We supply machine builders, and several of them keep asking for the same thing: a floor-standing six-axis robot arm that they can put beside a moulding machine or at the end of a packing line, to unload, turn and stack. They sell it on under their own name, so it must drop into their layouts without changes. Plan on 300 a year at a middling price. It has to look cheap next to the big names but run for years without fuss.

It should carry 50 kg at the flange, with 2,563 mm of reach from the first axis to the wrist's centre. Repeatability should be ±0.1 mm. I want at least 75°/s on the first axis, 45°/s on the two big arm joints and 200°/s in the wrist, and it should swing at least 140° either way. Keep the arm to 725 kg; customers will move it with an ordinary forklift. Their floors have anchor patterns on 500 and 600 mm squares for M20. Their grippers need six M10 threads on a 125 mm circle, a 10 mm pin hole and a 40 mm centring recess 5 mm deep. They also want two 6 mm air lines and six signal wires brought up as far as the elbow. The supply is three-phase 380 V, 8.87 kW in all. The halls are dusty and get splashed, so IP54, at 0 to 40 °C. If the power drops, the load must stay where it is, and the arm must still know its position in the morning. The control cabinet is a separate job.

We have our own machining, turning, sheet metal, welding and assembly, and the usual suppliers within reach: foundries for iron and light metals, forges, gear cutters, moulders, heat treaters and platers, plus catalogue houses for drives and bearings.

## Design

**What 50 kg at full stretch asks**

The shoulder sets everything. With the arm straight out, the load hangs about 2.42 m ahead of axis 2, so it alone asks 50 × 9.81 × 2.42 = 1,190 N m. The links ask more than that. With my estimated link masses the total comes to about 3,965 N m at axis 2 and 1,620 N m at axis 3. Every kilogram one metre past the elbow costs 1.85 × 9.81 = 18 N m at the shoulder, so I keep the outer links light.

I put axis 2 315 mm ahead of axis 1 and 580 mm up. The upper arm is 850 mm long, and the wrist centre lies 1,391 mm ahead of the elbow and 142 mm above it. With the upper arm level the reach is 315 + 850 + √(1,391² + 142²) = 2,563 mm. Axis 2 must therefore go down to -90°.

**Balancer, linkage or plain joints**

A spring or gas balancer could carry half the shoulder's moment. At a 150 mm lever that means a 13 kN strut with two pivots, all of it to be serviced. A cycloidal reducer rated at 4,900 N m carries the whole moment, so I leave the balancer out.

The motor of axis 3 could sit on the turret and work the elbow through a parallelogram. That would take about 40 kg of motor and reducer off the elbow, some 330 N m at the shoulder. But a parallelogram can't pass its dead points, and I want 190° at the elbow (-75° to +115°). The drive goes on the joint.

For the wrist, the usual choice is motors behind the elbow and nested shafts through the forearm. I put two 80-frame motors in the wrist body instead, 225 and 325 mm behind axis 5. They weigh 7.4 kg and add about 80 N m to axis 3, and they save two long shafts with their bearings and gears.

**Six drives**

I take 15% off for losses throughout.

- Axis 1: a 28 N m motor, 3:1 spur gears and a 35.6:1 hollow reducer give 2,540 N m. 84°/s is 14 rpm, or 1,495 rpm at the motor. I estimate the stretched arm's inertia at 1,000 kg m², so the 7,600 N m peak brings it to speed in about 0.2 s.
- Axis 2: the same motor on 171:1 gives 28 × 171 × 0.85 = 4,070 N m, against 3,965 needed. The peak is held to 11,000 N m, under the reducer's 12,250.
- Axis 3: 15 N m on 171:1 would give 2,180 N m. I hold it to the reducer's 1,770, against 1,620 needed.
- Axis 4: 3.2 N m through a 72:32 belt and 32.5:1 gives 199 N m at 245°/s.
- Axis 5: 3.2 N m through a 1:1 belt and 80:1 gives 217 N m. The load at the flange asks 50 × 9.81 × 0.182 = 89 N m.
- Axis 6: a belt, a mitre pair on axis 5 and 81:1, held to the reducer's 167 N m.

Every motor has a spring-applied brake. On axis 2 it holds 44 × 171 = 7,500 N m, and on axis 3 20 × 171 = 3,420 N m, about twice the load on each.

**Links: iron up to the elbow, aluminium beyond**

At 300 a year, patterns and cores pay and dies don't. Weldments would need many curved plates and stress relief before machining. So the links are sand castings, mostly with 1.2° of draft and 3 mm of stock on machined faces. Base, turret, upper arm and elbow are ductile iron; forearm, wrist body and tilting hand are A356.

The upper arm is a closed box about 250 × 150 mm in its middle, with 11 mm walls. With its rounded corners the section modulus is about 460 cm³, so even the full 11,000 N m gives only 24 MPa there, a tenth of the iron's yield; the size is for stiffness. Both hubs bolt to their reducers with M16 and M10 screws on steel plates. At the lower hub, six M16 at 119 kN and eighteen M10 at 44 kN hold about 22,500 N m by friction at 0.15.

The forearm tapers to 130 mm outside with about 10 mm of wall. The load alone bends it there to about 3.5 MPa, and axis 3's full 3,920 N m would give 37 MPa. Fatigue at the pockets milled for its screw heads must be worked out before its pattern is released.

The base has a 30 mm deck under the first reducer, two fork tunnels of 176 × 114 mm, and both anchor squares. The corner ribs stand in front of the lower inner part of each tunnel, so the forks must go in high or wide apart. The 11,000 N m peak of axis 2 goes into the floor. Over a mean 550 mm that is 20 kN, or 5 kN on each of the four anchors on one side. With the arm over a corner the outermost anchor takes the most, 11,000 × 0.424 / 0.61 = 7.6 kN, where 0.61 m² is the sum of the anchors' squared distances from the tilting axis. On the 500 mm square alone it is 11,000 / 0.707 = 15.6 kN. Side forces at the shoulder must be added before anchors are chosen.

Polyurethane buffers, on steel blocks or cast ledges, back up the controller on axes 1 to 3. Each steel stop is let 7 mm into its casting, so its screws take no shear.

**Getting the cables through**

If the first motor sat on axis 1, the harness would have to wrap round the outside of the base through 320°. I set the motor 130 mm behind the axis, which leaves room for a tube of 65 mm bore up the middle. The cables twist there over about 457 mm: 160° / 0.457 m = 350° a metre, against the 360° that I ask of the cable. A riser with a sealed top grips them.

Axes 2 and 3 have their motors on the axis, so there the harness goes outside in a corrugated conduit, with a loop at each joint and a straight run inside the upper arm. At axis 4 it goes through the middle again: 180° over 713 mm is 252° a metre. The air lines and signal wires end at the elbow.

**Sealing, building and servicing**

Covers sit on nitrile gaskets, and grease rooms are closed by lip seals, O-rings and liquid gasket. Two lithium cells keep the encoders' count, and one can be changed while the other holds it.

Assembly runs upward from the base: reducer 1, turret, both large motors, upper arm. Elbow and wrist are built on the bench. Collar and forearm go on before the harness, then the wrist, whose motors go in last, once its leads are tied. The wrist's cables part at plugs behind the elbow's rear cover, and all three belts are reached by taking off a cover.

**Check against the brief**

- 50 kg at full reach: not shown yet. With the load's centre at the flange, on estimated masses, axis 2 has only 105 N m spare, which links 4% heavier than estimated would use up, and axis 3 has 150. Both sums must be redone with the final castings, and the outer links lightened if they fall short. A load centred 200 mm ahead of the flange takes 98 N m of each margin. With the hand bent sideways it also asks 50 × 9.81 × 0.382 = 187 N m of axis 4, which with the hand's own weight uses up its 199. I must ask the buyer how far his grippers reach; for 200 mm, axis 4 needs a higher ratio.
- Reach: met, 2,563 mm.
- Speeds: met, at 84, 52 and 52°/s, and 223°/s or more in the wrist. At 223°/s axis 6 runs its motor at 3,010 rpm, 10 over its rating, and up to 37 rpm faster while axis 5 tilts at full speed; at the 200°/s asked for it stays within the rating.
- Swing: met, ±160°.
- Repeatability: to be tested. The encoders are on the motors. The axis 1 gears have 0.2 mm of play at 97.5 mm radius, which after the 35.6:1 reducer is 0.15 mm at full reach when a point is approached from both sides. The scatter of all six drives must be added up first, and these gears cut with less play if it passes ±0.1 mm.
- Mass: missed. The links add up to 212 + 231 + 158 + 93 + 59 + 12 + 7 = 772 kg, 6% over. The base is where I would look first. Its plate and walls, and the turret's, must lose 47 kg between them and a little more, as castings tend to come out heavier than drawn, and the stiffness left has to be worked out.
- Floor and tool faces, air and signals: met, with 22 mm holes on both squares, six M10 on 125 mm, a 10 mm pin hole, a 40 × 5 mm recess, and two 6 mm hoses and six wires to the elbow.
- Forklift: tunnels provided; handling to be tested. With the upper arm upright and the forearm ahead, the 329 kg beyond axis 2 put the centre of mass at least 329 × 315 / 772 = 134 mm ahead of axis 1, but the tunnels end at 105 mm, so it would tip. So it is lifted folded back, with the gripper off, axis 1 at 0°, axis 2 at +70° and axis 3 at -70°, which leaves the forearm level. Without the load, the moments at axes 2 and 3 come to 283 and 87 kg m, so leaning the upper arm back takes off (283 - 87) × sin 70° = 185 kg m. I put the turret's centre 125 mm ahead of axis 1 and the base's 20 mm behind it, 25 kg m together. That makes 104 + 87 + 25 - 185 = 31 kg m, or 40 mm ahead of axis 1, well inside the tunnels. The pose is set before the anchors come out, and the brakes hold it. The truck comes from behind, with forks at least 1 m long and its mast 700 mm from axis 1, as the elbow stands out 633 mm there.
- Supply: to be tested. Lifting on axes 2 and 3 together at full speed takes about 6 kW with losses. The six motors add up to 14.1 kW, so I have the controller hold their total draw to 8 kW. The 0.87 kW left is for the brakes, the drives' losses and the cabinet.
- IP54, 0 to 40 °C and years of service: to be tested, once the heat of the four enclosed motors and the reducers' lives are worked out.
- Holding without power: met on axes 1 to 3, on the brakes' ratings; missed so far on axes 4 to 6, where they hold through belts whose strength isn't shown yet. A snapped belt would let the load swing down, so their strength must be checked at the motors' 9.6 N m peak, about 380 N of pull, and a life set after which they are changed, with the load off and the hand propped, as no brake holds it then. Position kept: met by the cells. Six encoders draw 0.18 mA, so one cell of about 2.4 Ah lasts some 13,000 hours.
- Price: not costed. Castings, motors and reducers must be quoted before the patterns are released.

Other trade-offs: the conduit is exposed to knocks. That stays open, as its loops need a guard that isn't in the model yet. Tilting axis 5 also turns axis 6, and the controller takes that out with one turn of motor 6 for each turn of axis 5. Some cut edges in the castings are out of a cutter's reach and need a hand tool before painting. The reducers' ratings, and the tilting moments that their main bearings can take, must be confirmed with their supplier before the first order.

**Too heavy, and the belts unchecked**

The model that follows still has the heavy castings and unchecked belts. The castings hold up the release of the patterns, the belts that of the first arm.

design.py (build123d, millimetres) builds the pieces and their assembly, and ends with product, the parts list, where each made piece names the folder of its shop programs. Its other words: bodies: what moves as one, the first standing still; joins: how the copies of a body hold; joints: a tree, each at 0 in the pose drawn; couples: gears, screws, belts and cables; order: each copy with the way it comes from, and how far; show: about six seconds of the product at work; stands: false if it is held, hung or bolted down; mounted: what a wall, door or bench holds; yearly: how many are made in a year; spec: the ratings, loads, sizes and flows of such a product; drives: what moves each axis; tools: tool points with their payload; harnesses: wires and cables with their ends, holds and runs, cut to length; tolerances: datums, sizes and fits that matter, by piece. Part 1 of 5:

FILE: design.py
from dataclasses import dataclass, replace
from functools import cache
from math import acos, atan2, copysign, cos, degrees, hypot, pi, radians, sin, sqrt, tan

from build123d import *


# ---------------------------------------------------------------- skeleton
SHOULDER_AHEAD = 315
SHOULDER_HIGH = 580
UPPER_ARM = 850
ELBOW_RISE = 142
FOREARM_ASIDE = 17.5
FOREARM = 1391
HAND = 182

# Each link is built in the frame of its joint: z along the axis; on axes 2, 3 and 5, x ahead and y up.
AHEAD = Plane((0, 0, 0), x_dir=(0, 0, -1), z_dir=(1, 0, 0))
ABOVE = Plane((0, 0, 0), x_dir=(1, 0, 0), z_dir=(0, 1, 0))
ACROSS = Plane((0, 0, 0), x_dir=(-1, 0, 0), z_dir=(0, 1, 0))
REAR = Plane.YZ


def frame(on, x=0, y=0, z=0, flip=False, spin=0, way=Plane.XY):
    """A frame at x, y, z of another: laid along way, turned over, and spun about its own z."""
    return Plane(on.location * Pos(x, y, z) * way.location * Rot(0, 180 * flip, 0) * Rot(0, 0, spin))


def within(link, on):
    """A frame in the coordinates of a link."""
    return Plane(link.location.inverse() * on.location)


AXIS_1 = Plane.XY
AXIS_2 = frame(ACROSS, SHOULDER_AHEAD, SHOULDER_HIGH)
AXIS_3 = frame(AXIS_2, 0, UPPER_ARM)
AXIS_4 = frame(AXIS_3, 0, ELBOW_RISE, FOREARM_ASIDE, way=AHEAD)
AXIS_5 = frame(AXIS_3, FOREARM, ELBOW_RISE, FOREARM_ASIDE)
AXIS_6 = frame(AXIS_5, way=AHEAD)

# ---------------------------------------------------------------- common sizes
DRAFT = 1.2
STOCK = 3  # on cast faces that are machined
LEAD = 0.5  # lead-in chamfer of seats and spigots
EDGE_BREAK = 0.3  # the programs break the open cut edges of the castings, the bottom lid and the tool flange, which are drawn square
PLAY = 0.02  # comes off a spigot's diameter
PILOT_PLAY = 0.04  # likewise, where two links are bolted together
GUIDE_PLAY = 0.4  # the axis 1 reducer's flange guides the turret before the gear's bearing enters it
PRESS = 0.01  # interference of a bearing's tight ring; its other ring is a push fit
END_PLAY = 0.2  # keeps a pair of ball bearings from being pinched
TENON, TENON_PLAY = 7, 0.15  # each steel stop is let into its casting, so that its screws take no shear
DOWEL_D, DOWEL_LONG = 10, 24  # one clocks each flange from the axis 4 reducer to that of axis 5
SLOT_BAND, FLANK_BAND = 0.02, 0.025  # each way, on both flanks of the dowels' slots, and of the tenons
WRIST_SLOT_BAND, MORTISE_BAND = 0.04, 0.05  # likewise, where the flanks lie far from their casting's datums
SLOT_PLAY = 0.02  # is left to a dowel in the narrowest slot
ZERO_SLOT = 6  # a gauge of this thickness drops into a slot in both links at the zero of axes 1, 4, 5 and 6
SEAL_TAPER = 17  # lead-in of a shaft that passes through a lip seal
HARD_WASHERS = {6: (6.4, 17), 8: (8.4, 15), 10: (10.5, 18)}
HARD_WASHER, SLOT_WASHER = 1.6, 3  # ISO 7092 under the heads that clamp aluminium, DIN 6340 over slots
GASKET, GASKET_GAP = 1.5, 1.2
CORD, GROOVE_WIDE, GROOVE_DEEP = 3, 4, 2.5  # O-rings
MOTOR_RING = 118  # bore of the O-ring under the motors of axes 1 to 3
FACE_RING = 85  # under the motor adapter and both hubs of the upper arm
PLATE_RING = 184  # under the axis 3 motor plate
TUBE_RING, TUBE_CORD, TUBE_GROOVE_WIDE, TUBE_RING_AT = 72, 2, 3, 20  # round the axis 1 cable tube
PITCH = {3: 0.5, 4: 0.7, 5: 0.8, 6: 1, 8: 1.25, 10: 1.5, 12: 1.75, 16: 2}
CLEARANCE = {3: 3.4, 4: 4.5, 5: 5.5, 6: 6.6, 8: 9, 10: 11, 12: 13.5, 16: 17.5}  # ISO 273, medium
HEAD = {3: 5.5, 4: 7, 5: 8.5, 6: 10, 8: 13, 10: 16, 12: 18, 16: 24}  # ISO 4762
SOCKET = {3: 2.5, 4: 3, 5: 4, 6: 5, 8: 6, 10: 8, 12: 10, 16: 14}
KEYS = {16: (5, 5, 3), 19: (6, 6, 3.5), 22: (6, 6, 3.5), 35: (10, 8, 5)}  # DIN 6885 by shaft: wide, high, sunk

# ---------------------------------------------------------------- base
BASE_WIDE, BASE_CORNER, FOOT_WIDE = 710, 90, 150
BASE_UNDER, BASE_TOP = 21, 48
ANCHOR_OUTER, ANCHOR_INNER, ANCHOR_D = 600, 500, 22
FORK_WIDE, FORK_TOP, FORK_INNER, FORK_WALL = 210, 175, 165, 12
NECK_R, NECK_TOP, DECK_TOP, DECK_UNDER = 196, 189, 185, 155
BOX_WIDE, BOX_TOP, BOX_FACE, BOX_MIDDLE = 214, 195, 356, 115
LID_D, LID_THICK, LID_SEAT, LID_OPENING = 392, 2, 24, 348
LID_UNDER = LID_SEAT - GASKET_GAP - LID_THICK
PANEL_WIDE, PANEL_HIGH, PANEL_THICK = 206, 158, 4
PANEL_BACK = BOX_FACE + GASKET_GAP
PANEL_FACE = PANEL_BACK + PANEL_THICK
HOOD_WIDE, HOOD_DEEP, HOOD_BRIM, HOOD_THICK = 82, 21, 122, 1.5
AIR_INLETS, SIGNAL_INLET = [(-77, 146), (-77, 116)], (-77, 84)
AIR_D, SIGNAL_D, SIGNAL_FLANGE = 12, 16.5, 2  # panel holes, and the thickness of the signal socket's square flange
POWER_INLET, ENCODER_INLET = (0, 132), (0, 63)  # two sockets under the hood
POWER_FLANGE, ENCODER_FLANGE = (43, 113, 4), (74, 22, 3)
TRAY_LONG, TRAY_HIGH, TRAY_ASIDE, TRAY_THICK = 150, 84, 42, 2
BOARD_LONG, BOARD_HIGH, BOARD_THICK, STANDOFF = 50, 64, 1.6, 8
CELL_D, CELL_LONG, CELL_SLOT = 14.5, 50.5, 8  # ER14505, each in a slot of the tray
CELL_HIGH = sqrt(CELL_D ** 2 - CELL_SLOT ** 2) / 2
CELL_CLAMP_HIGH, CELL_PAD = 16, 4  # the foam pad is squeezed by a third
STOP_AT, STOP_SEAT, STOP_LONG, STOP_WIDE, STOP_HIGH, STOP_PAD = 242, 208, 84, 54, 48, 100
DOG_AT, DOG_LONG, DOG_INNER, DOG_OUTER, DOG_HIGH, DOG_TENON = 238, 60, 30, 56, 46, 26  # meets a buffer at 161.5 degrees either way
ZERO_1_ASIDE = 20

# ---------------------------------------------------------------- turret
DISC_R, DISC_UNDER, DISC_TOP, DISC_SEAT = 215, 268, 322, 288
DISC_SCREWS_R, DISC_JACKS = 190, (75, 255, 315)  # threads between its screws press the disc off the reducer
SKIRT_R, WELL_R, WELL_FLOOR = 122, 104, 352
KERB_D, KERB_TOP, GUTTER = 104, 364, 10  # a kerb round the cable tube; the well drains along both sides of the pedestal
CHEEK_R, CHEEK_NEAR, CHEEK_MIDDLE, CHEEK_FAR = 183, -12, 56, SKIRT_R
RAMP, CHIN = 50, 40  # slopes of the cheek's rear and front edges
FLARE_R = 160
CABLE_WINDOW = (24, 432)  # from a pocket of the cheek into the well
PEDESTAL_TOP, PEDESTAL_WIDE, PINION_ROOM = 400, 124, 76
ADAPTER_THICK = 20
MODULE, PINION_TEETH, GEAR_TEETH, BACKLASH = 2.5, 26, 78, 0.1
MOTOR_1_BEHIND = MODULE * (PINION_TEETH + GEAR_TEETH) / 2
GEAR_UNDER, GEAR_WIDE, GEAR_SEAT_D = 300, 20, 146
GEAR_BEARING, GEAR_BEARING_AT = (90, 115, 13), 322  # 61818
GEAR_JOURNAL = GEAR_BEARING[0] + PRESS
GEAR_FLOAT = 1  # over that bearing in its seat, so that bolting the turret down cannot pinch it
FOOT_BEARING, FOOT_BEARING_AT = (85, 110, 13), 245  # the axis 1 centre gear stands on a 61817, on a shoulder in the reducer's carrier
TUBE_1_D, TUBE_SEAL, TUBE_SEAL_AT = 75, (75, 95, 10), 338  # DIN 3760
TUBE_1_BORE, TUBE_1_TOP = 65, 360
# A riser on the kerb shuts that tube and holds the harness on axis 1, at the top of the cable bracket. Below its seal
# the cables twist freely along 455 of the axis, 350 degrees a metre at the most, and fill 45% of its bore
RISER_D, RISER_BORE, RISER_TOP, RISER_FLANGE = 48, 44, 545, 4
RISER_FOOT = KERB_TOP + GASKET_GAP
# Cable seals: the bundle, the bore that they plug, their length in it, and the diameter and thickness of their collar
RISER_SEAL = (29, RISER_BORE, 20, RISER_D + 2, 4)
SEAL_SQUEEZE = 1.3  # a side, in their bores
MOTOR_2_SEAT = 3
GLAND_D, GLAND_THICK, GLAND_LONG, CONDUIT_D, GLAND_BORE = 100, 5, 48, 42.5, 44
GLAND_SEAL, GLAND_SEAL_SUNK = (22, GLAND_BORE, 12, 56, 2.5), 2  # the gland's flange squeezes the collar
TURRET_GLAND = frame(ACROSS, 42, 402, 128, spin=35)
BLOCK_SEAT, BLOCK_LONG, BLOCK_TENON = 124, 60, 16
BLOCK = frame(AXIS_2, -195, -20, BLOCK_SEAT)  # middle of the axis 2 stop block's top edge
BRACKET_THICK, BRACKET_TOP = 4, 527

# ---------------------------------------------------------------- upper arm
HUB_2_R, HUB_3_R = 170, 143
ARM_INNER, ARM_PARTING, ARM_CROWN, ARM_SAG, ARM_PEAK = 188, 218, 338, 86, 405
ARM_WALL = 11
HUB_2_FACE, HUB_2_FLOOR, RECESS_2_R = 140, 213, 148
HUB_3_FACE, HUB_3_FLOOR, RECESS_3_R = 168, 228, 122
# height, half width, inner and outer corner radius
ARM_ROWS = [(50, 166, 11, 22), (105, 158, 15, 29), (165, 150, 19, 37), (230, 141, 22, 45), (300, 134, 24, 51), (370, 128, 25, 55),
            (440, 125, 25, 56), (510, 123, 25, 55), (580, 124, 24, 51), (645, 127, 22, 44), (705, 131, 19, 36), (760, 136, 15, 28), (808, 141, 11, 21)]
ARM_BOSSES, ARM_BOSS_TOP = (225, 643), 346
CLAMP_AT, CLAMP_SEAT, CLAMP_HIGH, CLAMP_WIDE, CLAMP_THICK = (166, 703), 295, 54, 92, 20
CLAMP_SLIT = 5  # one screw draws it shut round the conduit
KIDNEY_THICK = 5
HUB_2_BOSS, HUB_3_BOSS, HUB_CUP = 229, 240, 4  # each hub's grease plug lies in a cup on its boss
GROUPS_2, GROUPS_3 = (30, 150, 270), (90, 210, 330)
LARGE_2, SMALL_2 = (86, (-10.5, 10.5)), (112, (-32.5, -19.5, -6.5, 6.5, 19.5, 32.5))  # radius, angles in a group
LARGE_3, SMALL_3 = (68, (-14, 14)), (92, (-33, -11, 11, 33))
LEDGE_ANGLE, LEDGE_R, LEDGE_FACE = 23, 167, 158  # the stop ledge under the elbow
LUG_2_FACE, LUG_2_REAR = 146, 90  # meets the rear buffer at +79 degrees
LUG_2_FRONT = 19  # meets the front buffer at -93 degrees
ZERO_PIN_2, ZERO_PIN_3 = (0, 198), (0, -162)  # a pin through both links sets the encoder's zero

# ---------------------------------------------------------------- elbow
BARREL_R, BARREL_NEAR, BARREL_FAR = 149, -134, 153
LOBE_ANGLE, LOBE_R = 35, 236
CASE_WIDE, CASE_BACK, CASE_FRONT, CASE_TOP, CASE_ROUND, CASE_WALL = 241, -7, 272, 320, 72, 9
HATCH_SILL = 160
HATCH_FRAME = 15  # wide enough to feed the rear cover's screw bosses as they freeze
FEED_RIB_WIDE, FEED_RIB_HIGH = 22, 10  # ribs inside the walls feed those of the side cover and the roof
ROOF_BOSSES, ROOF_BOSSES_AT = (76, 90), 122
ELBOW_LUG_TOP, LUG_3_UPPER = ARM_INNER - 5, 86  # meets a buffer at +149 degrees, 11 before the conduit would reach the upper arm
LUG_3_LOWER = 22  # meets the other at -77 degrees
ELBOW_NECK_R, ELBOW_FACE = 118, 300
MOTOR_3_SEAT, MOTOR_3_PLATE, MOTOR_3_HUB = 72, 18, 26
MOTOR_4_SEAT, PLATE_THICK = 222, 6
INPUT_BEARING_AT, INPUT_SEAL, INPUT_SEAL_AT = 254, (85, 105, 10), 266  # a 61816 locates the axis 4 centre gear, behind its lip seal
INPUT_HOUSING_SEAT, INPUT_HOUSING_FACE, INPUT_RING, NECK_BORE = 268, 277, 144, 134  # their housing is screwed into the reducer's seat, on an O-ring
NOSE_BEARING, NOSE_BEARING_AT = (55, 72, 9), 314  # a 61811 that floats in the reducer's carrier bears the gear's other end
PLUG_PLATE_SEAT, PLUG_PLATE_THICK = 3, 3  # on a lug of the sill, behind the rear cover
PLUG_ROWS, PLUG_TIES = {"power": 87, "encoders": 60}, 42  # each plug pair is strapped to it, and its cables are tied on both sides
SIDE_COVER_HIGH, REAR_COVER_HIGH, COVER_WALL = 36, 17, 5
CASE_PAD = 141  # machined pads on the far side
CASE_FAR = FOREARM_ASIDE + CASE_WIDE / 2
ELBOW_GLAND = frame(AXIS_3, 70, 238, CASE_PAD, spin=45)
AIR_OUTLETS, SIGNAL_OUTLET = [(240, 156), (240, 128)], (203, 142)

# ---------------------------------------------------------------- forearm and wrist
COLLAR_R, COLLAR_BACK, COLLAR_FACE, COLLAR_PILOT = 119, 302, 398, 168
TUBE_4_D, TUBE_4_BACK = 45, 208
PULLEY_SEAL, PULLEY_SEAL_AT, PULLEY_PILOT = (TUBE_4_D, 55, 7), 23, 57  # in the hollow pulley
WRIST_JOINT, WRIST_NECK_R, WRIST_PILOT = 903, 86, 120
FOREARM_SKIN = [(118, 428, 20), (112, 462, 30), (88, 505, 30), (65, 820, 40), (WRIST_NECK_R, 880, 25)]  # radius, station, blend
FOREARM_ROOM = [(54, 828, 20), (79, 503, 20)]
OVAL_FRONT_R, OVAL_REAR_R, OVAL_BACK, OVAL_LONG = 95, 87, 8, 340  # radii, and their centres behind axis 5
NEAR_CHEEK, FAR_CHEEK = (-100, -146), (82, 128)  # inner and outer face
NEAR_COVER_HIGH, FAR_COVER_HIGH = 31, 14
FORK_DEEP, WRIST_HALF_HIGH, WRIST_WALL = 160, 75, 8
FEED_BEAD, FEED_WEB, FEED_ANGLE = 17, 24, 60  # a bead round each belt room's floor feeds the screw bosses, and a web the ring boss
WRIST_LID_SIZE, WRIST_LID_OPENING, WRIST_LID_BACK = (68, 100, 8), (40, 72, 10), 206  # under the motor room
BELT_PITCH, BELT_WIDE, BELT_THICK, PITCH_LINE = 5, 15, 1.7, 0.57  # HTD 5M
SMALL_TEETH, LARGE_TEETH, PULLEY_LONG, PULLEY_RIM, BELT_FROM = 32, 72, 25, 6, 8
GROOVE_D, GROOVE_SUNK, TOOTH_ROUND = 3.3, 0.45, 0.5  # HTD 5M tooth space: 2.1 deep, flaring into rounded tips
CENTRES_4, CENTRES_5, CENTRES_6 = 115.6, 225, 325  # belts of 500, 610 and 810
MOTOR_5_SEAT, MOTOR_6_SEAT = -132, 92
CARTRIDGE_THICK, SLEEVE_D, SLEEVE_LONG = 16, 55, 38
CARTRIDGE_SEAT, CARTRIDGE_5_SEAT = 80, -120
SHAFT_BEARING = (20, 42, 12)  # 6004
SHAFT_SEAL, SHAFT_SEAL_AT = (25, 35, 7), -6  # between a cartridge's bearings
SHIM = 0.5  # behind each mitre gear, picked from 0.2 to 0.8 for 0.1 of backlash
CRANK_GEAR = 4  # width of the axis 5 reducer's first stage
SEAT_5_GAP = 1  # behind the axis 5 reducer's spigot; the seat's corner is the wall to the axis 6 grease room
CARRIER_5_RELIEF = 84  # lets the facing cutter down inside the carrier's seat
SUPPORT_BEARING, SUPPORT_AT, RETAINER_THICK = (80, 100, 10), 85, 3  # 61816
RETAINER_D, RETAINER_BORE = 126, 94
CARTRIDGE_D, CARTRIDGE_BORE = SUPPORT_BEARING[0] + PRESS, SHAFT_BEARING[1] - PRESS
CARTRIDGE_LAND = CARTRIDGE_THICK - SHAFT_BEARING[2] - END_PLAY
MITRE_MODULE, MITRE_TEETH, MITRE_FACE, GEAR_END_D, GEAR_END = 2.5, 20, 10, 16, 21
WASHER = 3
NOSE_R, NOSE_FACE = 78, 120
TOOL_CIRCLE, TOOL_RECESS_D, TOOL_RECESS = 125, 40, 5
TOOL_PIN_D, TOOL_PIN_DEEP = 10, 12


@dataclass(frozen=True)
class Motor:
    """A servo motor: its flange's face on z = 0, the shaft along +z, the sockets toward +x."""
    square: float
    flange: float
    pilot: float
    circle: float
    screw: int
    shaft: float
    shaft_long: float
    end_screw: int
    key_long: float
    stator: float  # lengths back from the flange's face
    brake: float
    encoder: float

    @property
    def holes(self):
        return ring(self.circle / 2, 4, 45)


SHOULDER = 4  # of a motor's shaft, beyond the flange
MOTOR_180 = Motor(180, 20, 114.3, 200, 12, 35, 79, 10, 63, 165, 266, 321)
MOTOR_130 = Motor(130, 12, 110, 145, 8, 22, 55, 6, 40, 135, 190, 225)
MOTOR_80 = Motor(80, 10, 70, 90, 5, 19, 28, 6, 18, 100, 138, 163)


@dataclass(frozen=True)
class Reducer:
    """A cycloidal reducer: the case's flange seats on z = 0, the carrier's face looks along +z."""
    at: Plane
    ratio: float
    flange_d: float
    flange: float
    spigot_d: float
    spigot: float
    nose: float
    carrier_d: float
    face: float
    bore: tuple  # diameter and end of each step, from the back


REDUCER_1 = Reducer(frame(AXIS_1, z=DISC_SEAT, flip=True), 35.6, 404, 18, 356, 8, 97, 300, DISC_SEAT - DECK_TOP, ((149, 0), (114, 30), (102, 45), (75.2, 103)))
REDUCER_2 = Reducer(frame(AXIS_2, z=94), 171, 325, 30, 284, 46.5, 70, 253, 91, ((58, 8), (32, 91)))
REDUCER_3 = Reducer(frame(AXIS_3, z=128), 171, 280, 25, 240, 25, 62, 204, 77, ((42, 10), (26, 77)))
REDUCER_4 = Reducer(frame(AXIS_4, z=ELBOW_FACE), 32.5, 222, 25, 182, 18, 55, 160, 68, ((82, -1), (90, 13), (NOSE_BEARING[1], 24), (50, 68)))
REDUCER_5 = Reducer(frame(AXIS_5, z=-60, flip=True), 80, 190, 24, 160, 16, 34, 135, 38, ((38, 21), (SLEEVE_D, 38)))
REDUCER_6 = Reducer(frame(AXIS_6, z=NOSE_FACE), 81, 145, 18, 122, 16, 32, 105, 40, ((38, 14),))

MOTOR_1_AT = frame(AXIS_1, MOTOR_1_BEHIND, 0, PEDESTAL_TOP + ADAPTER_THICK, flip=True, spin=180)
MOTOR_2_AT = frame(AXIS_2, z=MOTOR_2_SEAT, spin=-90)
MOTOR_3_AT = frame(AXIS_3, z=MOTOR_3_SEAT, spin=LOBE_ANGLE)
MOTOR_4_AT = frame(AXIS_4, 0, CENTRES_4, MOTOR_4_SEAT - PLATE_THICK)
MOTOR_5_AT = frame(AXIS_5, -CENTRES_5, 0, MOTOR_5_SEAT, flip=True)
MOTOR_6_AT = frame(AXIS_5, -CENTRES_6, 0, MOTOR_6_SEAT)
SMALL_MOTORS = [MOTOR_4_AT, MOTOR_5_AT, MOTOR_6_AT]
FACE_RINGS = [frame(MOTOR_1_AT, z=ADAPTER_THICK, flip=True), *[frame(r.at, z=r.face) for r in (REDUCER_2, REDUCER_3)]]
# Three like cartridges carry the input shaft of axis 5, and the cross and input shafts of axis 6.
# Their flanges, those of the hollow pulley and its tube, and the carriers of axes 1, 4, 5 and 6 are laid in liquid gasket, which is not drawn
CARTRIDGES = [frame(AXIS_5, z=CARTRIDGE_5_SEAT, flip=True), frame(AXIS_5, z=CARTRIDGE_SEAT), frame(AXIS_6, z=CARTRIDGE_SEAT)]
SHAFTS = [CARTRIDGES[0], CARTRIDGES[1], frame(CARTRIDGES[2], spin=180 / MITRE_TEETH)]
SHAFT_OUTER_ENDS = [frame(f, z=CARTRIDGE_THICK) for f in SHAFTS]
SHAFT_INNER_ENDS = [frame(f, z=-SLEEVE_LONG - shim, flip=True, spin=180) for f, shim in zip(SHAFTS, (0, SHIM, SHIM))]
PULLEYS = [frame(f, z=SHOULDER) for f in SMALL_MOTORS] + SHAFT_OUTER_ENDS[:2]
HOLLOW_PULLEY_AT = MOTOR_4_SEAT - PLATE_THICK + SHOULDER
HOLLOW_PULLEY, HOLLOW_PULLEY_LONG = frame(AXIS_4, z=HOLLOW_PULLEY_AT), INPUT_BEARING_AT - END_PLAY - HOLLOW_PULLEY_AT  # its hub shuts the bearing's inner ring in
TRAY = frame(ACROSS, -PANEL_BACK, BOX_MIDDLE, TRAY_ASIDE)  # on the tray's web, x into the base
BOARD = frame(TRAY, 115, 0, STANDOFF)
CELLS_AT = 46
ELBOW_TIE, FOREARM_TIE = frame(AXIS_4, 0, -12.5, 165), frame(AXIS_4, 0, -12.5, WRIST_JOINT - 25)
HOSE_TIE_ASIDE = -82  # a second finger on the elbow's tie bar
# Cast posts for cable ties, each from its root to its length
POST_D = 12
ELBOW_POSTS = {"motor 3": (frame(AXIS_3, *polar(135, 20), 44, flip=True), 128), "motor 4": (frame(AXIS_3, 36, 296, 112, flip=True), 42)}
WRIST_POSTS = {"motor 5": (frame(AXIS_5, -213, -70, 68, way=ABOVE), 70), "motor 6": (frame(AXIS_5, -313, -47, -104, way=ABOVE), 47)}
WRIST_TIE = frame(AXIS_4, -15, -46, FOREARM - 380, spin=90)  # a finger on a post behind motor 6
LOOP_BRACKET = frame(AXIS_1, -76, 17, DECK_UNDER, spin=90)  # at its bend, x along its foot
LOOP_WIDE, LOOP_FOOT, LOOP_LEG, LOOP_TIE = 32, 38, 128, 109

# Buffers: size along x, y and z, and the distance between their screws.
BUFFER_1, BUFFER_2, BUFFER_3 = (84, 32, 25, 64), (60, 38, 22, 32), (36, 26, 18, 18)  # each gives half its height before a screw head is met
DOG = frame(AXIS_1, -DOG_AT, 0, DISC_UNDER - DOG_HIGH, spin=180)  # x outward
BUFFERS_1 = [frame(ACROSS, -STOP_AT, STOP_SEAT + STOP_HIGH - 17, s * STOP_WIDE / 2, flip=s < 0) for s in (1, -1)]
BUFFERS_2 = [frame(BLOCK, z=BLOCK_LONG / 2, way=ABOVE, spin=90), frame(AXIS_2, -4, -207, BLOCK_SEAT + BLOCK_LONG / 2, way=AHEAD)]
BUFFERS_3 = [frame(frame(AXIS_3, spin=s * LEDGE_ANGLE), 0, -LEDGE_R, LEDGE_FACE + 13, flip=s < 0, spin=90, way=AHEAD) for s in (1, -1)]
SIDE_COVER = frame(AXIS_3, z=BARREL_NEAR - GASKET_GAP, flip=True, spin=180 - LOBE_ANGLE)
REAR_COVER = frame(AXIS_4, 0, -ELBOW_RISE, CASE_BACK - GASKET_GAP, flip=True)
NEAR_COVER = frame(AXIS_5, z=NEAR_CHEEK[1] - GASKET_GAP, flip=True, spin=180)
FAR_COVER = frame(AXIS_5, z=FAR_CHEEK[1] + GASKET_GAP)
WRIST_LID = frame(AXIS_5, -WRIST_LID_BACK, -WRIST_HALF_HIGH - 2 - GASKET_GAP, (NEAR_CHEEK[0] + FAR_CHEEK[0]) / 2, flip=True, way=ABOVE)
PLUG_PLATE = frame(AXIS_4, z=PLUG_PLATE_SEAT - PLUG_PLATE_THICK)
RETAINERS = [frame(AXIS_5, z=SUPPORT_AT + SUPPORT_BEARING[2]), frame(AXIS_4, z=INPUT_BEARING_AT, flip=True)]
# Grease plugs: the seat of each, and the length of its passage.
TURRET_PLUGS = [(frame(REAR, 0, 360, 210), 48), (frame(ACROSS, 26, 310, 218), 112), (frame(AXIS_2, -25, -115, 14, flip=True), 28)]
ARM_PLUGS = [(frame(AXIS_2, z=HUB_2_BOSS - HUB_CUP), 42), (frame(AXIS_3, z=HUB_3_BOSS - HUB_CUP), 33)]
ELBOW_PLUGS = [(frame(AXIS_3, -144, 0, 97, flip=True, way=AHEAD), 28)]
# A fill and a drain for the room that the axis 5 reducer shares with the mitre gears, and for that of the axis 6 reducer
TILT_PLUGS = [(frame(AXIS_5, x, s * 75, z, flip=s < 0, way=ABOVE), long) for x, z, long in ((30, 10, 32), (99, 0, 37)) for s in (1, -1)]
# Flush taper plugs: the drain under the axis 1 reducer, and the inlet behind and the outlet ahead of that of axis 4
DRAIN_AT, DRAIN_HIGH = -136, 170
BASE_PORT = frame(AXIS_1, 2 - NECK_R, 0, DRAIN_HIGH, flip=True, way=AHEAD), NECK_R + DRAIN_AT
NECK_PORT = frame(AXIS_4, 0, -ELBOW_NECK_R, 279, flip=True, way=ABOVE), 28
COLLAR_PORT = frame(frame(AXIS_4, spin=110), COLLAR_R, 0, 378, way=AHEAD), 93
# The face that each dowel crosses.
DOWELS = [frame(frame(REDUCER_4.at, spin=30), 65, 0, REDUCER_4.face), frame(AXIS_4, 101, 0, COLLAR_FACE), frame(AXIS_4, 74, 0, WRIST_JOINT),
          frame(frame(REDUCER_5.at, spin=90), 53, 0, REDUCER_5.face)]
# The floor of each zero slot, with x along it.
ZERO_4 = frame(AXIS_3, ELBOW_FACE + 1, ELBOW_RISE, FOREARM_ASIDE + ELBOW_NECK_R - 2)
ZERO_5 = frame(AXIS_5, OVAL_FRONT_R - OVAL_BACK - 3, 0, FAR_CHEEK[0] + 10, way=AHEAD)
ZERO_6 = frame(AXIS_5, NOSE_FACE - 10, 0, NOSE_R - 2)  # along the hand, from the fork to the tool flange


# ---------------------------------------------------------------- patterns and machined features
def polar(r, angle):
    return r * cos(radians(angle)), r * sin(radians(angle))


def ring(r, count, first=0):
    return [polar(r, first + 360 * k / count) for k in range(count)]


def corners(wide, high, x=0, y=0):
    return [(x + a * wide / 2, y + b * high / 2) for a, b in ((1, 1), (-1, 1), (-1, -1), (1, -1))]


def pair(apart, x=0, y=0):
    return [(x - apart / 2, y), (x + apart / 2, y)]


def grouped(pattern, groups):
    return [polar(pattern[0], group + angle) for group in groups for angle in pattern[1]]


CENTRE, BOTH = [(0, 0)], (1, -1)


@dataclass(frozen=True)
class Cut:
    """One machined feature. Its place lies in the middle of its mouth, with z out of the metal."""
    kind: str  # drill, ream, tap, counterbore, bore, seat, pocket or flute
    place: Location
    d: float  # a pocket's corner diameter
    depth: float
    core: float = 0  # what a ring-shaped cut leaves standing
    size: tuple = ()
    pitch: float = 0
    through: bool = False
    flanks: tuple = ()  # the sides of a pocket, along its y, that are finished to a fit

    @property
    def drill_depth(self):
        return self.depth + (0 if self.through else 3 * self.pitch)

    @property
    def lead(self):
        """The large seats take O-rings, which want a longer lead-in."""
        return LEAD * (2 if self.d > 120 else 1)

    def solid(self):
        r, inner = self.d / 2, self.core / 2
        if self.kind == "pocket":
            return self.place * Solid.extrude(rounded(*self.size, r).face(), (0, 0, -self.depth))
        if self.kind == "flute":  # a ball mill's track along x, as far as the pocket that it ends in
            section = Plane.YZ * (rounded(self.d, 2 * self.depth, r) & rounded(2 * self.d, 2 * self.depth, at=[(0, -self.depth)]))
            return self.place * Solid.extrude(section.face(), (self.size[0], 0, 0))
        wall = [(r + self.lead, 0), (r, -self.lead)] if self.kind == "seat" else [(r, 0)]
        wall.append((r, -self.depth))
        if self.drill_depth > self.depth:
            wall += [(r - self.pitch / 2, -self.depth), (r - self.pitch / 2, -self.drill_depth)]
        point = 0.3 * self.d * (self.kind in ("drill", "ream") and not self.through)
        section = Wire.make_polygon([(x, 0, z) for x, z in [(inner, 0), *wall, (inner, wall[-1][1] - point)]])
        return self.place * Solid.revolve(Face(section), 360, Axis.Z)


def cuts(kind, on, d, mouth, floor, at=CENTRE, **more):
    """Like features at the points of a frame, each from one height in it to another."""
    return [Cut(kind, frame(on, x, y, mouth, flip=floor > mouth).location, d, abs(mouth - floor), **more) for x, y in at]


def drilled(on, d, mouth, end, at=CENTRE):
    return cuts("drill", on, d, mouth, end, at, through=True)


def tapped(on, d, mouth, floor, at=CENTRE, through=False):
    return cuts("tap", on, d, mouth, floor, at, pitch=PITCH[d], through=through)


def bored(on, d, mouth, floor, at=CENTRE, core=0):
    return cuts("bore", on, d, mouth, floor, at, core=core)


def seated(on, d, mouth, floor, at=CENTRE):
    return cuts("seat", on, d, mouth, floor, at)


def faced(on, wide, high, mouth, floor, at=CENTRE, corner=11, flanks=()):
    return cuts("pocket", on, 2 * corner, mouth, floor, at, size=(wide, high), flanks=flanks)


def plug_holes(plugs):
    """DIN 908 M10 x 1: spot face, thread and passage."""
    return [c for on, long in plugs for c in cuts("counterbore", on, 17, 14, 0) + cuts("tap", on, 10, 0, -10, pitch=1) + drilled(on, 9, 0, -long)]


def port_holes(on, long, through=True):
    """DIN 906 M10 x 1: thread and passage."""
    return cuts("tap", on, 10, 0, -11, pitch=1) + cuts("drill", on, 9, 0, -long, through=through)


def dowel_hole(k):
    return cuts("ream", DOWELS[k], DOWEL_D, 0, -DOWEL_LONG / 2 - 2)


def dowel_slot(k, mouth=0, floor=DOWEL_LONG / 2 + 1, band=SLOT_BAND):
    """Where a pilot centres the link, its dowel only clocks it, in a radial slot."""
    wide = DOWEL_D + SLOT_PLAY + 2 * band
    return faced(DOWELS[k], wide + 2, wide, mouth, floor, corner=wide / 2, flanks=BOTH)


def zero_slot(floor, long, deep=4):
    return faced(floor, long, ZERO_SLOT, deep, 0, corner=2.5)


def ring_groove(on, bore, wide=GROOVE_WIDE):
    """For an O-ring in a face; the frame's z points into the metal."""
    return bored(on, bore + 2 * wide, 0, GROOVE_DEEP, core=bore)


def gland_seat(on, face_d, wall):
    """The face for a conduit gland, the recess for its seal's collar, and the bore."""
    return bored(on, face_d, 5, 0) + bored(on, GLAND_BORE, 0, -wall) + bored(on, GLAND_SEAL[3] + 4, 0, -GLAND_SEAL_SUNK)


def key_slot(shaft_d, long, middle):
    wide, _, sunk = KEYS[shaft_d]
    return faced(frame(Plane.XY, z=middle, way=AHEAD), long, wide, shaft_d / 2, shaft_d / 2 - sunk, corner=wide / 2)


def local(features, on):
    """The features in the coordinates of the piece that stands on that frame."""
    return [replace(c, place=on.location.inverse() * c.place) for c in features]


@dataclass(frozen=True)
class Screws:
    """ISO 4762 screws at the points of one or more frames: the height of the heads' seat, and of the thread's mouth.
    They are of class 12.9, set with thread lock, which also seals the threads that run through a wall.
    Those on washers are tightened to 25 N m (M8) and 48 N m (M10), which puts 160 MPa on the aluminium;
    the bare M5 and M6 heads on the covers and the hollow pulley to 4 and 6 N m, which puts less."""
    frames: list
    d: int
    long: int
    head: float
    joint: float
    at: list
    washer: float = 0

    def only(self, k):
        return replace(self, frames=[self.frames[k]])

    def places(self):
        return [frame(on, x, y, self.head, flip=self.joint > self.head).location for on in self.frames for x, y in self.at]

    def holes(self, sunk=0, wide=2):
        top = self.head + copysign(sunk, self.head - self.joint)
        return [c for on in self.frames for c in drilled(on, CLEARANCE[self.d], self.head, self.joint, self.at)
                + (cuts("counterbore", on, HEAD[self.d] + wide, top, self.head, self.at) if sunk else [])]

    def threads(self, through=0):
        deep = through or round(self.long - self.washer - abs(self.head - self.joint) + 2 * PITCH[self.d] + 0.4)
        floor = self.joint + copysign(deep, self.joint - self.head)
        return [c for on in self.frames for c in tapped(on, self.d, self.joint, floor, self.at, bool(through))]


OVAL_SCREWS = [(OVAL_FRONT_R - OVAL_BACK - 8, 0), (8 - OVAL_LONG - OVAL_REAR_R, 0), *[(x, s * y) for x, y in ((-33, 86.5), (-338, 79)) for s in (1, -1)]]
PEAR_SCREWS = [*[polar(135, a) for a in (80, 170, 260)], (219, 40), (219, -40)]
HATCH_SCREWS = pair(224, y=201) + pair(186, y=292)
SLOTS_4, SLOTS_WRIST = corners(120, 32, y=-22), corners(56, 104)
PINION_LONG = PEDESTAL_TOP + ADAPTER_THICK - GEAR_UNDER + 2  # from the motor's face
MAIN_SOCKET, ENCODER_SOCKET = (frame(REAR, *inlet, PANEL_FACE) for inlet in (POWER_INLET, ENCODER_INLET))
SIGNAL_SOCKETS = [frame(REAR, *SIGNAL_INLET, PANEL_FACE), frame(AXIS_3, *SIGNAL_OUTLET, CASE_PAD)]

SCREWS = {
    "Axis 1 carrier screw": Screws([AXIS_1], 16, 55, DECK_UNDER, DECK_TOP, ring(115, 12, 15)),
    "Axis 1 tube screw": Screws([AXIS_1], 5, 12, DECK_TOP - 5, DECK_TOP, ring(46, 4, 45)),
    "Earth screw": Screws([AXIS_1], 6, 12, DECK_UNDER - 1, DECK_UNDER, [(-55, -60)]),
    "Panel earth screw": Screws([REAR], 5, 8, PANEL_BACK - 1, PANEL_BACK, [(-30, BOX_MIDDLE + 16)]),
    "Signal socket screw": Screws(SIGNAL_SOCKETS, 3, 6, SIGNAL_FLANGE, 0, corners(23, 23)),
    "Loop bracket screw": Screws([LOOP_BRACKET], 6, 12, -BRACKET_THICK, 0, [(27, -8), (27, 8)]),
    "Lid screw": Screws([AXIS_1], 6, 12, LID_UNDER, LID_SEAT, ring(184, 12, 15)),
    "Stop block screw": Screws([AXIS_1], 16, 60, STOP_SEAT + STOP_HIGH - 14, STOP_SEAT, pair(28, STOP_AT)),
    "Axis 1 buffer screw": Screws(BUFFERS_1, 6, 16, 5, 0, pair(BUFFER_1[3])),
    "Panel screw": Screws([REAR], 6, 16, PANEL_FACE, BOX_FACE, corners(170, 122, y=BOX_MIDDLE)),
    "Hood screw": Screws([REAR], 6, 16, PANEL_FACE + HOOD_THICK, BOX_FACE, corners(106, 142, y=BOX_MIDDLE)),
    "Socket screw": Screws([MAIN_SOCKET], 4, 8, POWER_FLANGE[2], 0, corners(32, 103)),
    "Encoder socket screw": Screws([ENCODER_SOCKET], 3, 8, ENCODER_FLANGE[2], 0, corners(67, 14)),
    "Tray screw": Screws([REAR], 4, 6, PANEL_BACK - TRAY_THICK, PANEL_BACK, [(29, BOX_MIDDLE - 30), (29, BOX_MIDDLE + 30)]),
    "Board screw": Screws([BOARD], 3, 6, BOARD_THICK, 0, corners(BOARD_LONG - 9, BOARD_HIGH - 9)),
    "Cell clamp screw": Screws([TRAY], 3, 6, CELL_CLAMP_HIGH + TRAY_THICK, CELL_CLAMP_HIGH, pair(42, CELLS_AT)),
    "Turret screw": Screws([AXIS_1], 10, 45, DISC_TOP - 5, DISC_SEAT, [polar(DISC_SCREWS_R, a) for a in (*range(25, 126, 20), *range(205, 326, 20))]),
    "Riser screw": Screws([AXIS_1], 5, 12, RISER_FOOT + RISER_FLANGE, KERB_TOP, ring(45.5, 4, 45)),
    "Gear screw": Screws([AXIS_1], 6, 20, GEAR_UNDER + 13, GEAR_UNDER + 3, ring(66, 6)),
    "Dog screw": Screws([DOG], 16, 60, 17, DOG_HIGH + TENON + 0.5, pair(27)),
    "Adapter screw": Screws([AXIS_1], 8, 25, PEDESTAL_TOP + 10, PEDESTAL_TOP, corners(112, 98, MOTOR_1_BEHIND)),
    "Large motor screw": Screws([MOTOR_1_AT, MOTOR_2_AT], 12, 40, -MOTOR_180.flange, 0, MOTOR_180.holes),
    "Pinion screw": Screws([MOTOR_1_AT], 10, 50, PINION_LONG - 12, MOTOR_180.shaft_long, CENTRE),
    "Bracket screw": Screws([ACROSS], 6, 12, -MOTOR_180.square / 2 - BRACKET_THICK, -MOTOR_180.square / 2, pair(22, -93, PEDESTAL_TOP + 10)),
    "Gland screw": Screws([TURRET_GLAND, ELBOW_GLAND], 6, 16, GLAND_THICK, 0, ring(42, 4, 45)),
    "Blanking screw": Screws([AXIS_3], 5, 8, CASE_FAR - 1, CASE_FAR - 1, [(24, 192)]),
    "Axis 2 block screw": Screws([BLOCK], 12, 50, 30, 0, [(2, -29), (5, -52)]),
    "Axis 2 buffer screw": Screws(BUFFERS_2, 6, 16, 5, 0, pair(BUFFER_2[3])),
    "Axis 2 case screw": Screws([REDUCER_2.at], 12, 50, REDUCER_2.flange, 0, ring(152.5, 24, 7.5)),
    "Axis 2 input screw": Screws([MOTOR_2_AT], 10, 100, 160, MOTOR_180.shaft_long, CENTRE),
    "Lower hub large screw": Screws([AXIS_2], 16, 55, HUB_2_FLOOR + KIDNEY_THICK, 185, grouped(LARGE_2, GROUPS_2)),
    "Lower hub small screw": Screws([AXIS_2], 10, 50, HUB_2_FLOOR + KIDNEY_THICK, 185, grouped(SMALL_2, GROUPS_2)),
    "Upper hub large screw": Screws([AXIS_3], 16, 55, HUB_3_FLOOR + KIDNEY_THICK, 205, grouped(LARGE_3, GROUPS_3)),
    "Upper hub small screw": Screws([AXIS_3], 10, 45, HUB_3_FLOOR + KIDNEY_THICK, 205, grouped(SMALL_3, GROUPS_3)),
    "Clamp screw": Screws([frame(AXIS_2, y=y) for y in CLAMP_AT], 6, 60, CLAMP_SEAT + 16, CLAMP_SEAT - (CLAMP_HIGH + CLAMP_SLIT) / 2, pair(74)),
    "Axis 3 buffer screw": Screws(BUFFERS_3, 5, 12, 4, 0, pair(BUFFER_3[3])),
    "Axis 3 case screw": Screws([REDUCER_3.at], 12, 40, REDUCER_3.flange, 0, ring(130, 12, 15)),
    "Axis 3 plate screw": Screws([AXIS_3], 8, 35, MOTOR_3_SEAT + 9, MOTOR_3_SEAT, ring(105, 6, 30), HARD_WASHER),
    "Axis 3 motor screw": Screws([MOTOR_3_AT], 8, 25, -MOTOR_130.flange, 0, MOTOR_130.holes),
    "Axis 3 input screw": Screws([MOTOR_3_AT], 6, 70, 112, MOTOR_130.shaft_long, CENTRE),
    "Side cover screw": Screws([SIDE_COVER], 6, 20, 8, -GASKET_GAP, PEAR_SCREWS),
    "Rear cover screw": Screws([REAR_COVER], 6, 20, 8, -GASKET_GAP, HATCH_SCREWS),
    "Axis 4 plate screw": Screws([MOTOR_4_AT], 6, 20, 0, PLATE_THICK, SLOTS_4, SLOT_WASHER),
    "Plug plate screw": Screws([PLUG_PLATE], 5, 10, 0, PLUG_PLATE_THICK, pair(40, y=39)),
    "Small motor screw": Screws(SMALL_MOTORS, 5, 16, -MOTOR_80.flange, 0, MOTOR_80.holes),
    "Pulley screw": Screws(PULLEYS, 6, 16, PULLEY_LONG + WASHER, PULLEY_LONG - 1, CENTRE),
    "Hollow pulley screw": Screws([HOLLOW_PULLEY], 5, 35, 9, HOLLOW_PULLEY_LONG, ring(33, 4, 45)),
    "Input housing screw": Screws([AXIS_4], 5, 12, INPUT_HOUSING_SEAT + 5, INPUT_HOUSING_SEAT, ring(83, 6)),
    "Axis 4 case screw": Screws([REDUCER_4.at], 10, 40, REDUCER_4.flange, 0, ring(102, 8, 22.5)),
    "Collar screw": Screws([REDUCER_4.at], 10, 35, REDUCER_4.face + 19, REDUCER_4.face, ring(65, 9, 10), HARD_WASHER),
    "Axis 4 tube screw": Screws([AXIS_4], 5, 12, COLLAR_FACE + 9, COLLAR_FACE + 5, ring(30, 4, 45)),
    "Forearm screw": Screws([AXIS_4], 10, 80, COLLAR_FACE + 62, COLLAR_FACE, [polar(101, a) for a in (60, 90, 120, 210, 240, 270, 300, 330)], HARD_WASHER),
    "Wrist screw": Screws([AXIS_4], 8, 35, WRIST_JOINT - 17, WRIST_JOINT, [polar(76, a + b) for a in range(0, 360, 90) for b in (30, 60)], HARD_WASHER),
    "Wrist plate screw": Screws([MOTOR_5_AT, MOTOR_6_AT], 6, 20, PLATE_THICK, 0, SLOTS_WRIST, SLOT_WASHER),
    "Axis 5 carrier screw": Screws([AXIS_5], 10, 40, CARTRIDGE_5_SEAT, -98, ring(53, 6), HARD_WASHER),
    "Axis 5 case screw": Screws([REDUCER_5.at], 6, 35, REDUCER_5.flange, 0, ring(87.5, 12, 15)),
    "Cartridge screw": Screws(CARTRIDGES, 5, 20, 10, 0, ring(33, 4, 45)),
    "Shaft end screw": Screws(SHAFT_INNER_ENDS, 6, 16, GEAR_END + WASHER, GEAR_END - 1, CENTRE),
    "Axis 6 input screw": Screws(SHAFT_OUTER_ENDS[2:], 6, 16, PULLEY_LONG + WASHER, PULLEY_LONG - 1, CENTRE),
    "Retainer screw": Screws(RETAINERS, 4, 10, RETAINER_THICK, 0, ring(57, 4, 45)),
    "Wrist cover screw": Screws([NEAR_COVER, FAR_COVER], 5, 20, 8, -GASKET_GAP, OVAL_SCREWS),
    "Wrist lid screw": Screws([WRIST_LID], 4, 12, LID_THICK, -GASKET_GAP, corners(54, 86)),
    "Axis 6 case screw": Screws([REDUCER_6.at], 6, 30, REDUCER_6.flange, 0, ring(67, 12, 15)),
    "Flange screw": Screws([REDUCER_6.at], 10, 25, REDUCER_6.face + 10, REDUCER_6.face, [(x, y) for x in (-21, 0, 21) for y in (-31, 31)]),
}


# ---------------------------------------------------------------- sketches and features
def outline(points):
    """A polygon; a third number rounds that corner."""
    with BuildSketch() as sketch:
        Polygon(*[p[:2] for p in points], align=None)
        for x, y, *radius in points:
            if radius:
                fillet(sketch.vertices().sort_by_distance((x, y, 0))[0], radius[0])
    return sketch.sketch


def rounded(wide, high, r=0, at=CENTRE):
    with BuildSketch() as sketch:
        with Locations(*at):
            if not r:
                Rectangle(wide, high)
            elif 2 * r < min(wide, high):
                RectangleRounded(wide, high, r)
            else:
                SlotOverall(max(wide, high), 2 * r, rotation=90 * (high > wide))
    return sketch.sketch


def discs(d, at=CENTRE, bore=0):
    with BuildSketch() as sketch:
        with Locations(*at):
            Circle(d / 2)
            if bore:
                Circle(bore / 2, mode=Mode.SUBTRACT)
    return sketch.sketch


def octagon(wide, high, cut, r=None):
    x, y = wide / 2, high / 2
    half = [(x, y - cut), (x - cut, y), (cut - x, y), (-x, y - cut)]
    return outline([(s * a, s * b, r) if r else (s * a, s * b) for s in (1, -1) for a, b in half])


def oval(r0, r1, long):
    """Two circles and their tangents: r0 round the origin, r1 round (-long, 0)."""
    angle = 180 - degrees(acos((r0 - r1) / long))
    (x0, y0), (x1, y1) = polar(r0, angle), polar(r1, angle)
    with BuildSketch() as sketch:
        with BuildLine():
            ThreePointArc((x0, -y0), (r0, 0), (x0, y0))
            Line((x0, y0), (x1 - long, y1))
            ThreePointArc((x1 - long, y1), (-long - r1, 0), (x1 - long, -y1))
            Line((x1 - long, -y1), (x0, -y0))
        make_face()
    return sketch.sketch


def slabs(sketch, z0, z1, draft=0, on=Plane.XY, edge=0):
    """The sketch extruded from one height of a frame to another, narrowing by the draft, with the far edge rounded."""
    way, solids = (0, 0, abs(z1 - z0)), []
    for face in sketch.faces():
        solid = Solid.extrude(face, way)
        if draft:
            solid = solid.draft(solid.faces().sort_by(Axis.Z)[1:-1], Plane.XY, draft)
        if edge:
            solid = solid.fillet(edge, solid.faces().sort_by(Axis.Z)[-1].edges())
        solids.append(on.location * Pos(0, 0, z0) * (solid if z1 > z0 else solid.mirror(Plane.XY)))
    return solids


def pad(sketch, z0, z1, draft=0, on=Plane.XY, edge=0):
    add(slabs(sketch, z0, z1, draft, on, edge))


def recess(sketch, z0, z1, draft=0, on=Plane.XY, edge=0):
    add(slabs(sketch, z0, z1, draft, on, edge), mode=Mode.SUBTRACT)


def turn(profile, on=Plane.XY, mode=Mode.ADD):
    """Revolves (radius, height) points about the frame's z."""
    revolve(on.location * (Plane.XZ * outline(profile)), Axis(on.origin, on.z_dir), mode=mode)


def machine(features, on=Plane.XY):
    """Takes the features out of the piece that stands on that frame."""
    for kind in ("pocket", "flute", "bore", "seat", "counterbore", "drill", "ream", "tap"):
        if tools := [c.solid() for c in local(features, on) if c.kind == kind]:
            add(tools, mode=Mode.SUBTRACT)

def tie_bar(on, start, end, fingers=(0,)):
    """Leaves a bar standing across a cored room, along the frame's x, with fingers along z for cable ties."""
    recess(discs(POST_D), start, end, on=frame(on, z=-15, way=AHEAD))
    recess(discs(10, [(x, 0) for x in fingers]), -15, 9, on=on, edge=2)


def tie_posts(posts, link):
    """Leaves posts standing in a link's cored room."""
    for on, long in posts.values():
        recess(discs(POST_D), 0, long, on=within(link, on), edge=2)


def broken(profile):
    """A turned profile in which a third number chamfers that corner."""
    points = []
    for k, (r, z, *size) in enumerate(profile):
        for other in (profile[k - 1], profile[(k + 1) % len(profile)]) if size else ():
            share = size[0] / hypot(other[0] - r, other[1] - z)
            points.append((r + (other[0] - r) * share, z + (other[1] - z) * share))
        points += [] if size else [(r, z)]
    return points


# ---------------------------------------------------------------- base
def box_opening():
    return Pos(0, BOX_MIDDLE) * octagon(184, 126, 24, 8)


@cache
def base_skin():
    plate = rounded(BASE_WIDE, BASE_WIDE, BASE_CORNER)
    with BuildPart() as base:
        pad(plate, BASE_UNDER, BASE_TOP, DRAFT)
        pad(plate & rounded(2 * FOOT_WIDE, 2 * FOOT_WIDE, 30, corners(BASE_WIDE, BASE_WIDE)), BASE_UNDER, -STOCK, 2 * DRAFT)
        fork, = slabs(rounded(FORK_WIDE, BASE_WIDE), BASE_UNDER, FORK_TOP, DRAFT)
        box, = slabs(rounded(BOX_FACE + 5.5, BOX_WIDE, at=[((BOX_FACE + 5.5) / 2, 0)]), BASE_UNDER, BOX_TOP, DRAFT)
        for block, radius in ((fork, 14), (box, 8)):
            add(block.fillet(radius, [e for e in block.edges().group_by(Axis.Z)[-1] if abs((e % 0.5).X) > 0.9]))
        turn([(0, BASE_UNDER), (NECK_R + 12, BASE_UNDER), (NECK_R + 12, BASE_TOP - 2), (NECK_R, BASE_TOP - 1, 9), (NECK_R - 3, NECK_TOP + STOCK), (0, NECK_TOP + STOCK)])
        blend = [(BOX_WIDE / 2 + 18, BASE_TOP - 2), (BOX_WIDE / 2 - 1, BASE_TOP - 1, 12), (BOX_WIDE / 2 - 2, BASE_TOP + 18)]
        pad(outline(blend + [(-y, *rest) for y, *rest in blend[::-1]]), 120, BASE_WIDE / 2 - 2, on=REAR)
        with BuildPart():  # the neck's blend onto the fork pockets
            turn([(0, FORK_TOP - 2), (NECK_R + 12, FORK_TOP - 2), (NECK_R - 3, FORK_TOP - 0.5, 9), (NECK_R - 4, NECK_TOP - 2), (0, NECK_TOP - 2)])
            add(slabs(rounded(FORK_WIDE - 36, BASE_WIDE), FORK_TOP - 3, NECK_TOP, 20), mode=Mode.INTERSECT)
        rib = Solid.make_loft([(Pos(0, 0, z) * rounded(long, wide, 5, [(172 + long / 2, 0)])).wire() for z, long, wide in ((BASE_TOP - 2, 130, 28), (148, 27, 20))], ruled=True)
        with PolarLocations(0, 4, 45):
            add(rib)
        pad(rounded(STOP_LONG + 6, 134, 8, [(STOP_AT + 2, 0)]), BOX_TOP - 2, STOP_SEAT - 1, 3)
        pad(rounded(STOP_LONG + 2, STOP_PAD, 6, [(STOP_AT + 1, 0)]), BOX_TOP, STOP_SEAT + TENON + STOCK, 3)
    return base.part


@cache
def base_room():
    """The cable room under the deck, the rear box and the two fork pockets."""
    wide, high = BASE_WIDE / 2 - FORK_WALL - 2 - FORK_INNER, FORK_TOP - FORK_WALL - BASE_TOP - 1
    with BuildPart() as room:
        pad(box_opening(), 100, BOX_FACE + 15, on=REAR)
        recess(discs(2 * NECK_R - 6), BOX_TOP, DECK_UNDER - STOCK, 15, edge=10)  # the deck keeps its thickness over the box's throat
        pad(discs(344) & rounded(400, 2 * (FORK_INNER - FORK_WALL)), BASE_UNDER - 10, DECK_UNDER - STOCK)
        pad(discs(124), DECK_UNDER - 10, NECK_TOP + 15)
        pockets = rounded(wide, high, 10, pair(2 * FORK_INNER + wide, y=BASE_TOP + 1 + high / 2))
        pad(pockets, -FORK_WIDE / 2 - 20, FORK_WIDE / 2 + 20, on=REAR)
    return room.part


LEVELLING = corners(ANCHOR_OUTER, ANCHOR_INNER)
ANCHORS = corners(ANCHOR_OUTER, ANCHOR_OUTER) + corners(ANCHOR_INNER, ANCHOR_INNER)
BASE_CUTS = [
    *faced(AXIS_1, FOOT_WIDE + 20, FOOT_WIDE + 20, -2 * STOCK, 0, corners(BASE_WIDE - FOOT_WIDE, BASE_WIDE - FOOT_WIDE)),
    *bored(AXIS_1, LID_D + 2, BASE_UNDER - 1, LID_SEAT), *bored(AXIS_1, 262, DECK_UNDER - 5, DECK_UNDER),
    *faced(AXIS_1, 160, 160, BASE_TOP + 2, BASE_TOP - STOCK, corners(596, 596)),
    *bored(AXIS_1, 2 * NECK_R, BOX_TOP + 2, NECK_TOP), *seated(AXIS_1, REDUCER_1.carrier_d, NECK_TOP, DECK_TOP),
    *faced(AXIS_1, 110, 130, STOP_SEAT + TENON + 5, STOP_SEAT + TENON, [(STOP_AT, 0)]),
    *faced(AXIS_1, 114, STOP_WIDE + TENON_PLAY, STOP_SEAT + TENON, STOP_SEAT, [(STOP_AT, 0)], flanks=BOTH),
    *port_holes(*BASE_PORT, through=False), *cuts("drill", AXIS_1, 8, DECK_TOP, DRAIN_HIGH, [(DRAIN_AT, 0)]),
    *SCREWS["Stop block screw"].threads(through=30),
    *faced(REAR, BOX_WIDE + 20, 200, BOX_FACE + 9, BOX_FACE, [(0, 108)]),
    *drilled(AXIS_1, ANCHOR_D, BASE_TOP - STOCK, 0, ANCHORS), *tapped(AXIS_1, 16, BASE_TOP - STOCK, 0, LEVELLING, through=True),
    *drilled(AXIS_1, CLEARANCE[16], DECK_TOP, DECK_UNDER, SCREWS["Axis 1 carrier screw"].at),
    *[c for name in ("Earth screw", "Loop bracket screw", "Lid screw", "Panel screw", "Hood screw") for c in SCREWS[name].threads()],
]


def make_base():
    with BuildPart() as base:
        add(base_skin())
        add(base_room(), mode=Mode.SUBTRACT)
        machine(BASE_CUTS)
    return base.part


# ---------------------------------------------------------------- turret
# Pockets between the cheek's ribs, as (ahead, up, corner radius).
CHEEK_POCKETS = [
    [(258, 336, 6), (318, 386, 6), (258, 396, 6)],
    [(200, 326, 6), (244, 326, 6), (244, 404, 8), (200, 428, 8)],
    [(138, 326, 6), (186, 326, 6), (186, 390, 8), (138, 390, 8)],
    [(138, 406, 8), (186, 406, 8), (186, 446, 10), (152, 494, 6), (138, 494, 6)],
]


def cheek_side():
    """The cheek seen along axis 2: its round head, the ramp behind it and the chin ahead."""
    head = Vector(SHOULDER_AHEAD, SHOULDER_HIGH)
    nape, throat = head + Vector(polar(CHEEK_R, 90 + RAMP)), head + Vector(polar(CHEEK_R, CHIN - 90))
    heel, sole = -72, DISC_TOP - 8
    knee = (heel, nape.Y - (nape.X - heel) * tan(radians(RAMP)))
    with BuildSketch() as side:
        with BuildLine():
            ThreePointArc(throat, head + Vector(CHEEK_R, 0), nape)
            Polyline(nape, knee, (heel, sole), (throat.X - (throat.Y - sole) / tan(radians(CHIN)), sole), throat)
        make_face()
        fillet(side.vertices().sort_by_distance((*knee, 0))[0], 70)
    return side.sketch


def cheek_plan():
    """The cheek seen from above: flat on the arm's side, flaring on the motor's side into the skirt round axis 1."""
    centre = Vector(-sqrt((SKIRT_R + FLARE_R) ** 2 - (FLARE_R - CHEEK_NEAR) ** 2), CHEEK_NEAR - FLARE_R)
    meet, front = centre.normalized() * SKIRT_R, -SHOULDER_AHEAD - CHEEK_R - 20
    with BuildSketch() as plan:
        with BuildLine():
            Polyline((0, CHEEK_FAR), (front, CHEEK_FAR), (front, CHEEK_NEAR), (centre.X, CHEEK_NEAR))
            TangentArc((centre.X, CHEEK_NEAR), meet, tangent=(1, 0))
            ThreePointArc(meet, (SKIRT_R, 0), (0, CHEEK_FAR))
        make_face()
    return plan.sketch


def pedestal_plan():
    with BuildSketch() as plan:
        add(rounded(200, PEDESTAL_WIDE, 14, [(160, 0)]) & Rot(0, 0, 180) * discs(2 * DISC_R - 3))
        fillet(plan.vertices().group_by(Axis.X)[-1], 16)
    return plan.sketch


@cache
def cheek():
    with BuildPart() as part:
        for end in (-SKIRT_R - 10, SKIRT_R + 10):
            pad(cheek_side(), CHEEK_MIDDLE, end, DRAFT, ACROSS)
        add(slabs(cheek_plan(), 0, 2 * SHOULDER_HIGH), mode=Mode.INTERSECT)
        rim = cheek_plan().wire()
        on_rim = [e for e in part.edges() if rim.distance_to(((e @ 0.5).X, (e @ 0.5).Y, 0)) < 0.01 and (e @ 0.5).Z > DISC_TOP]
        fillet([e for e in on_rim if abs((e % 0.5).Z) < 0.99999], 7)
    return part.part
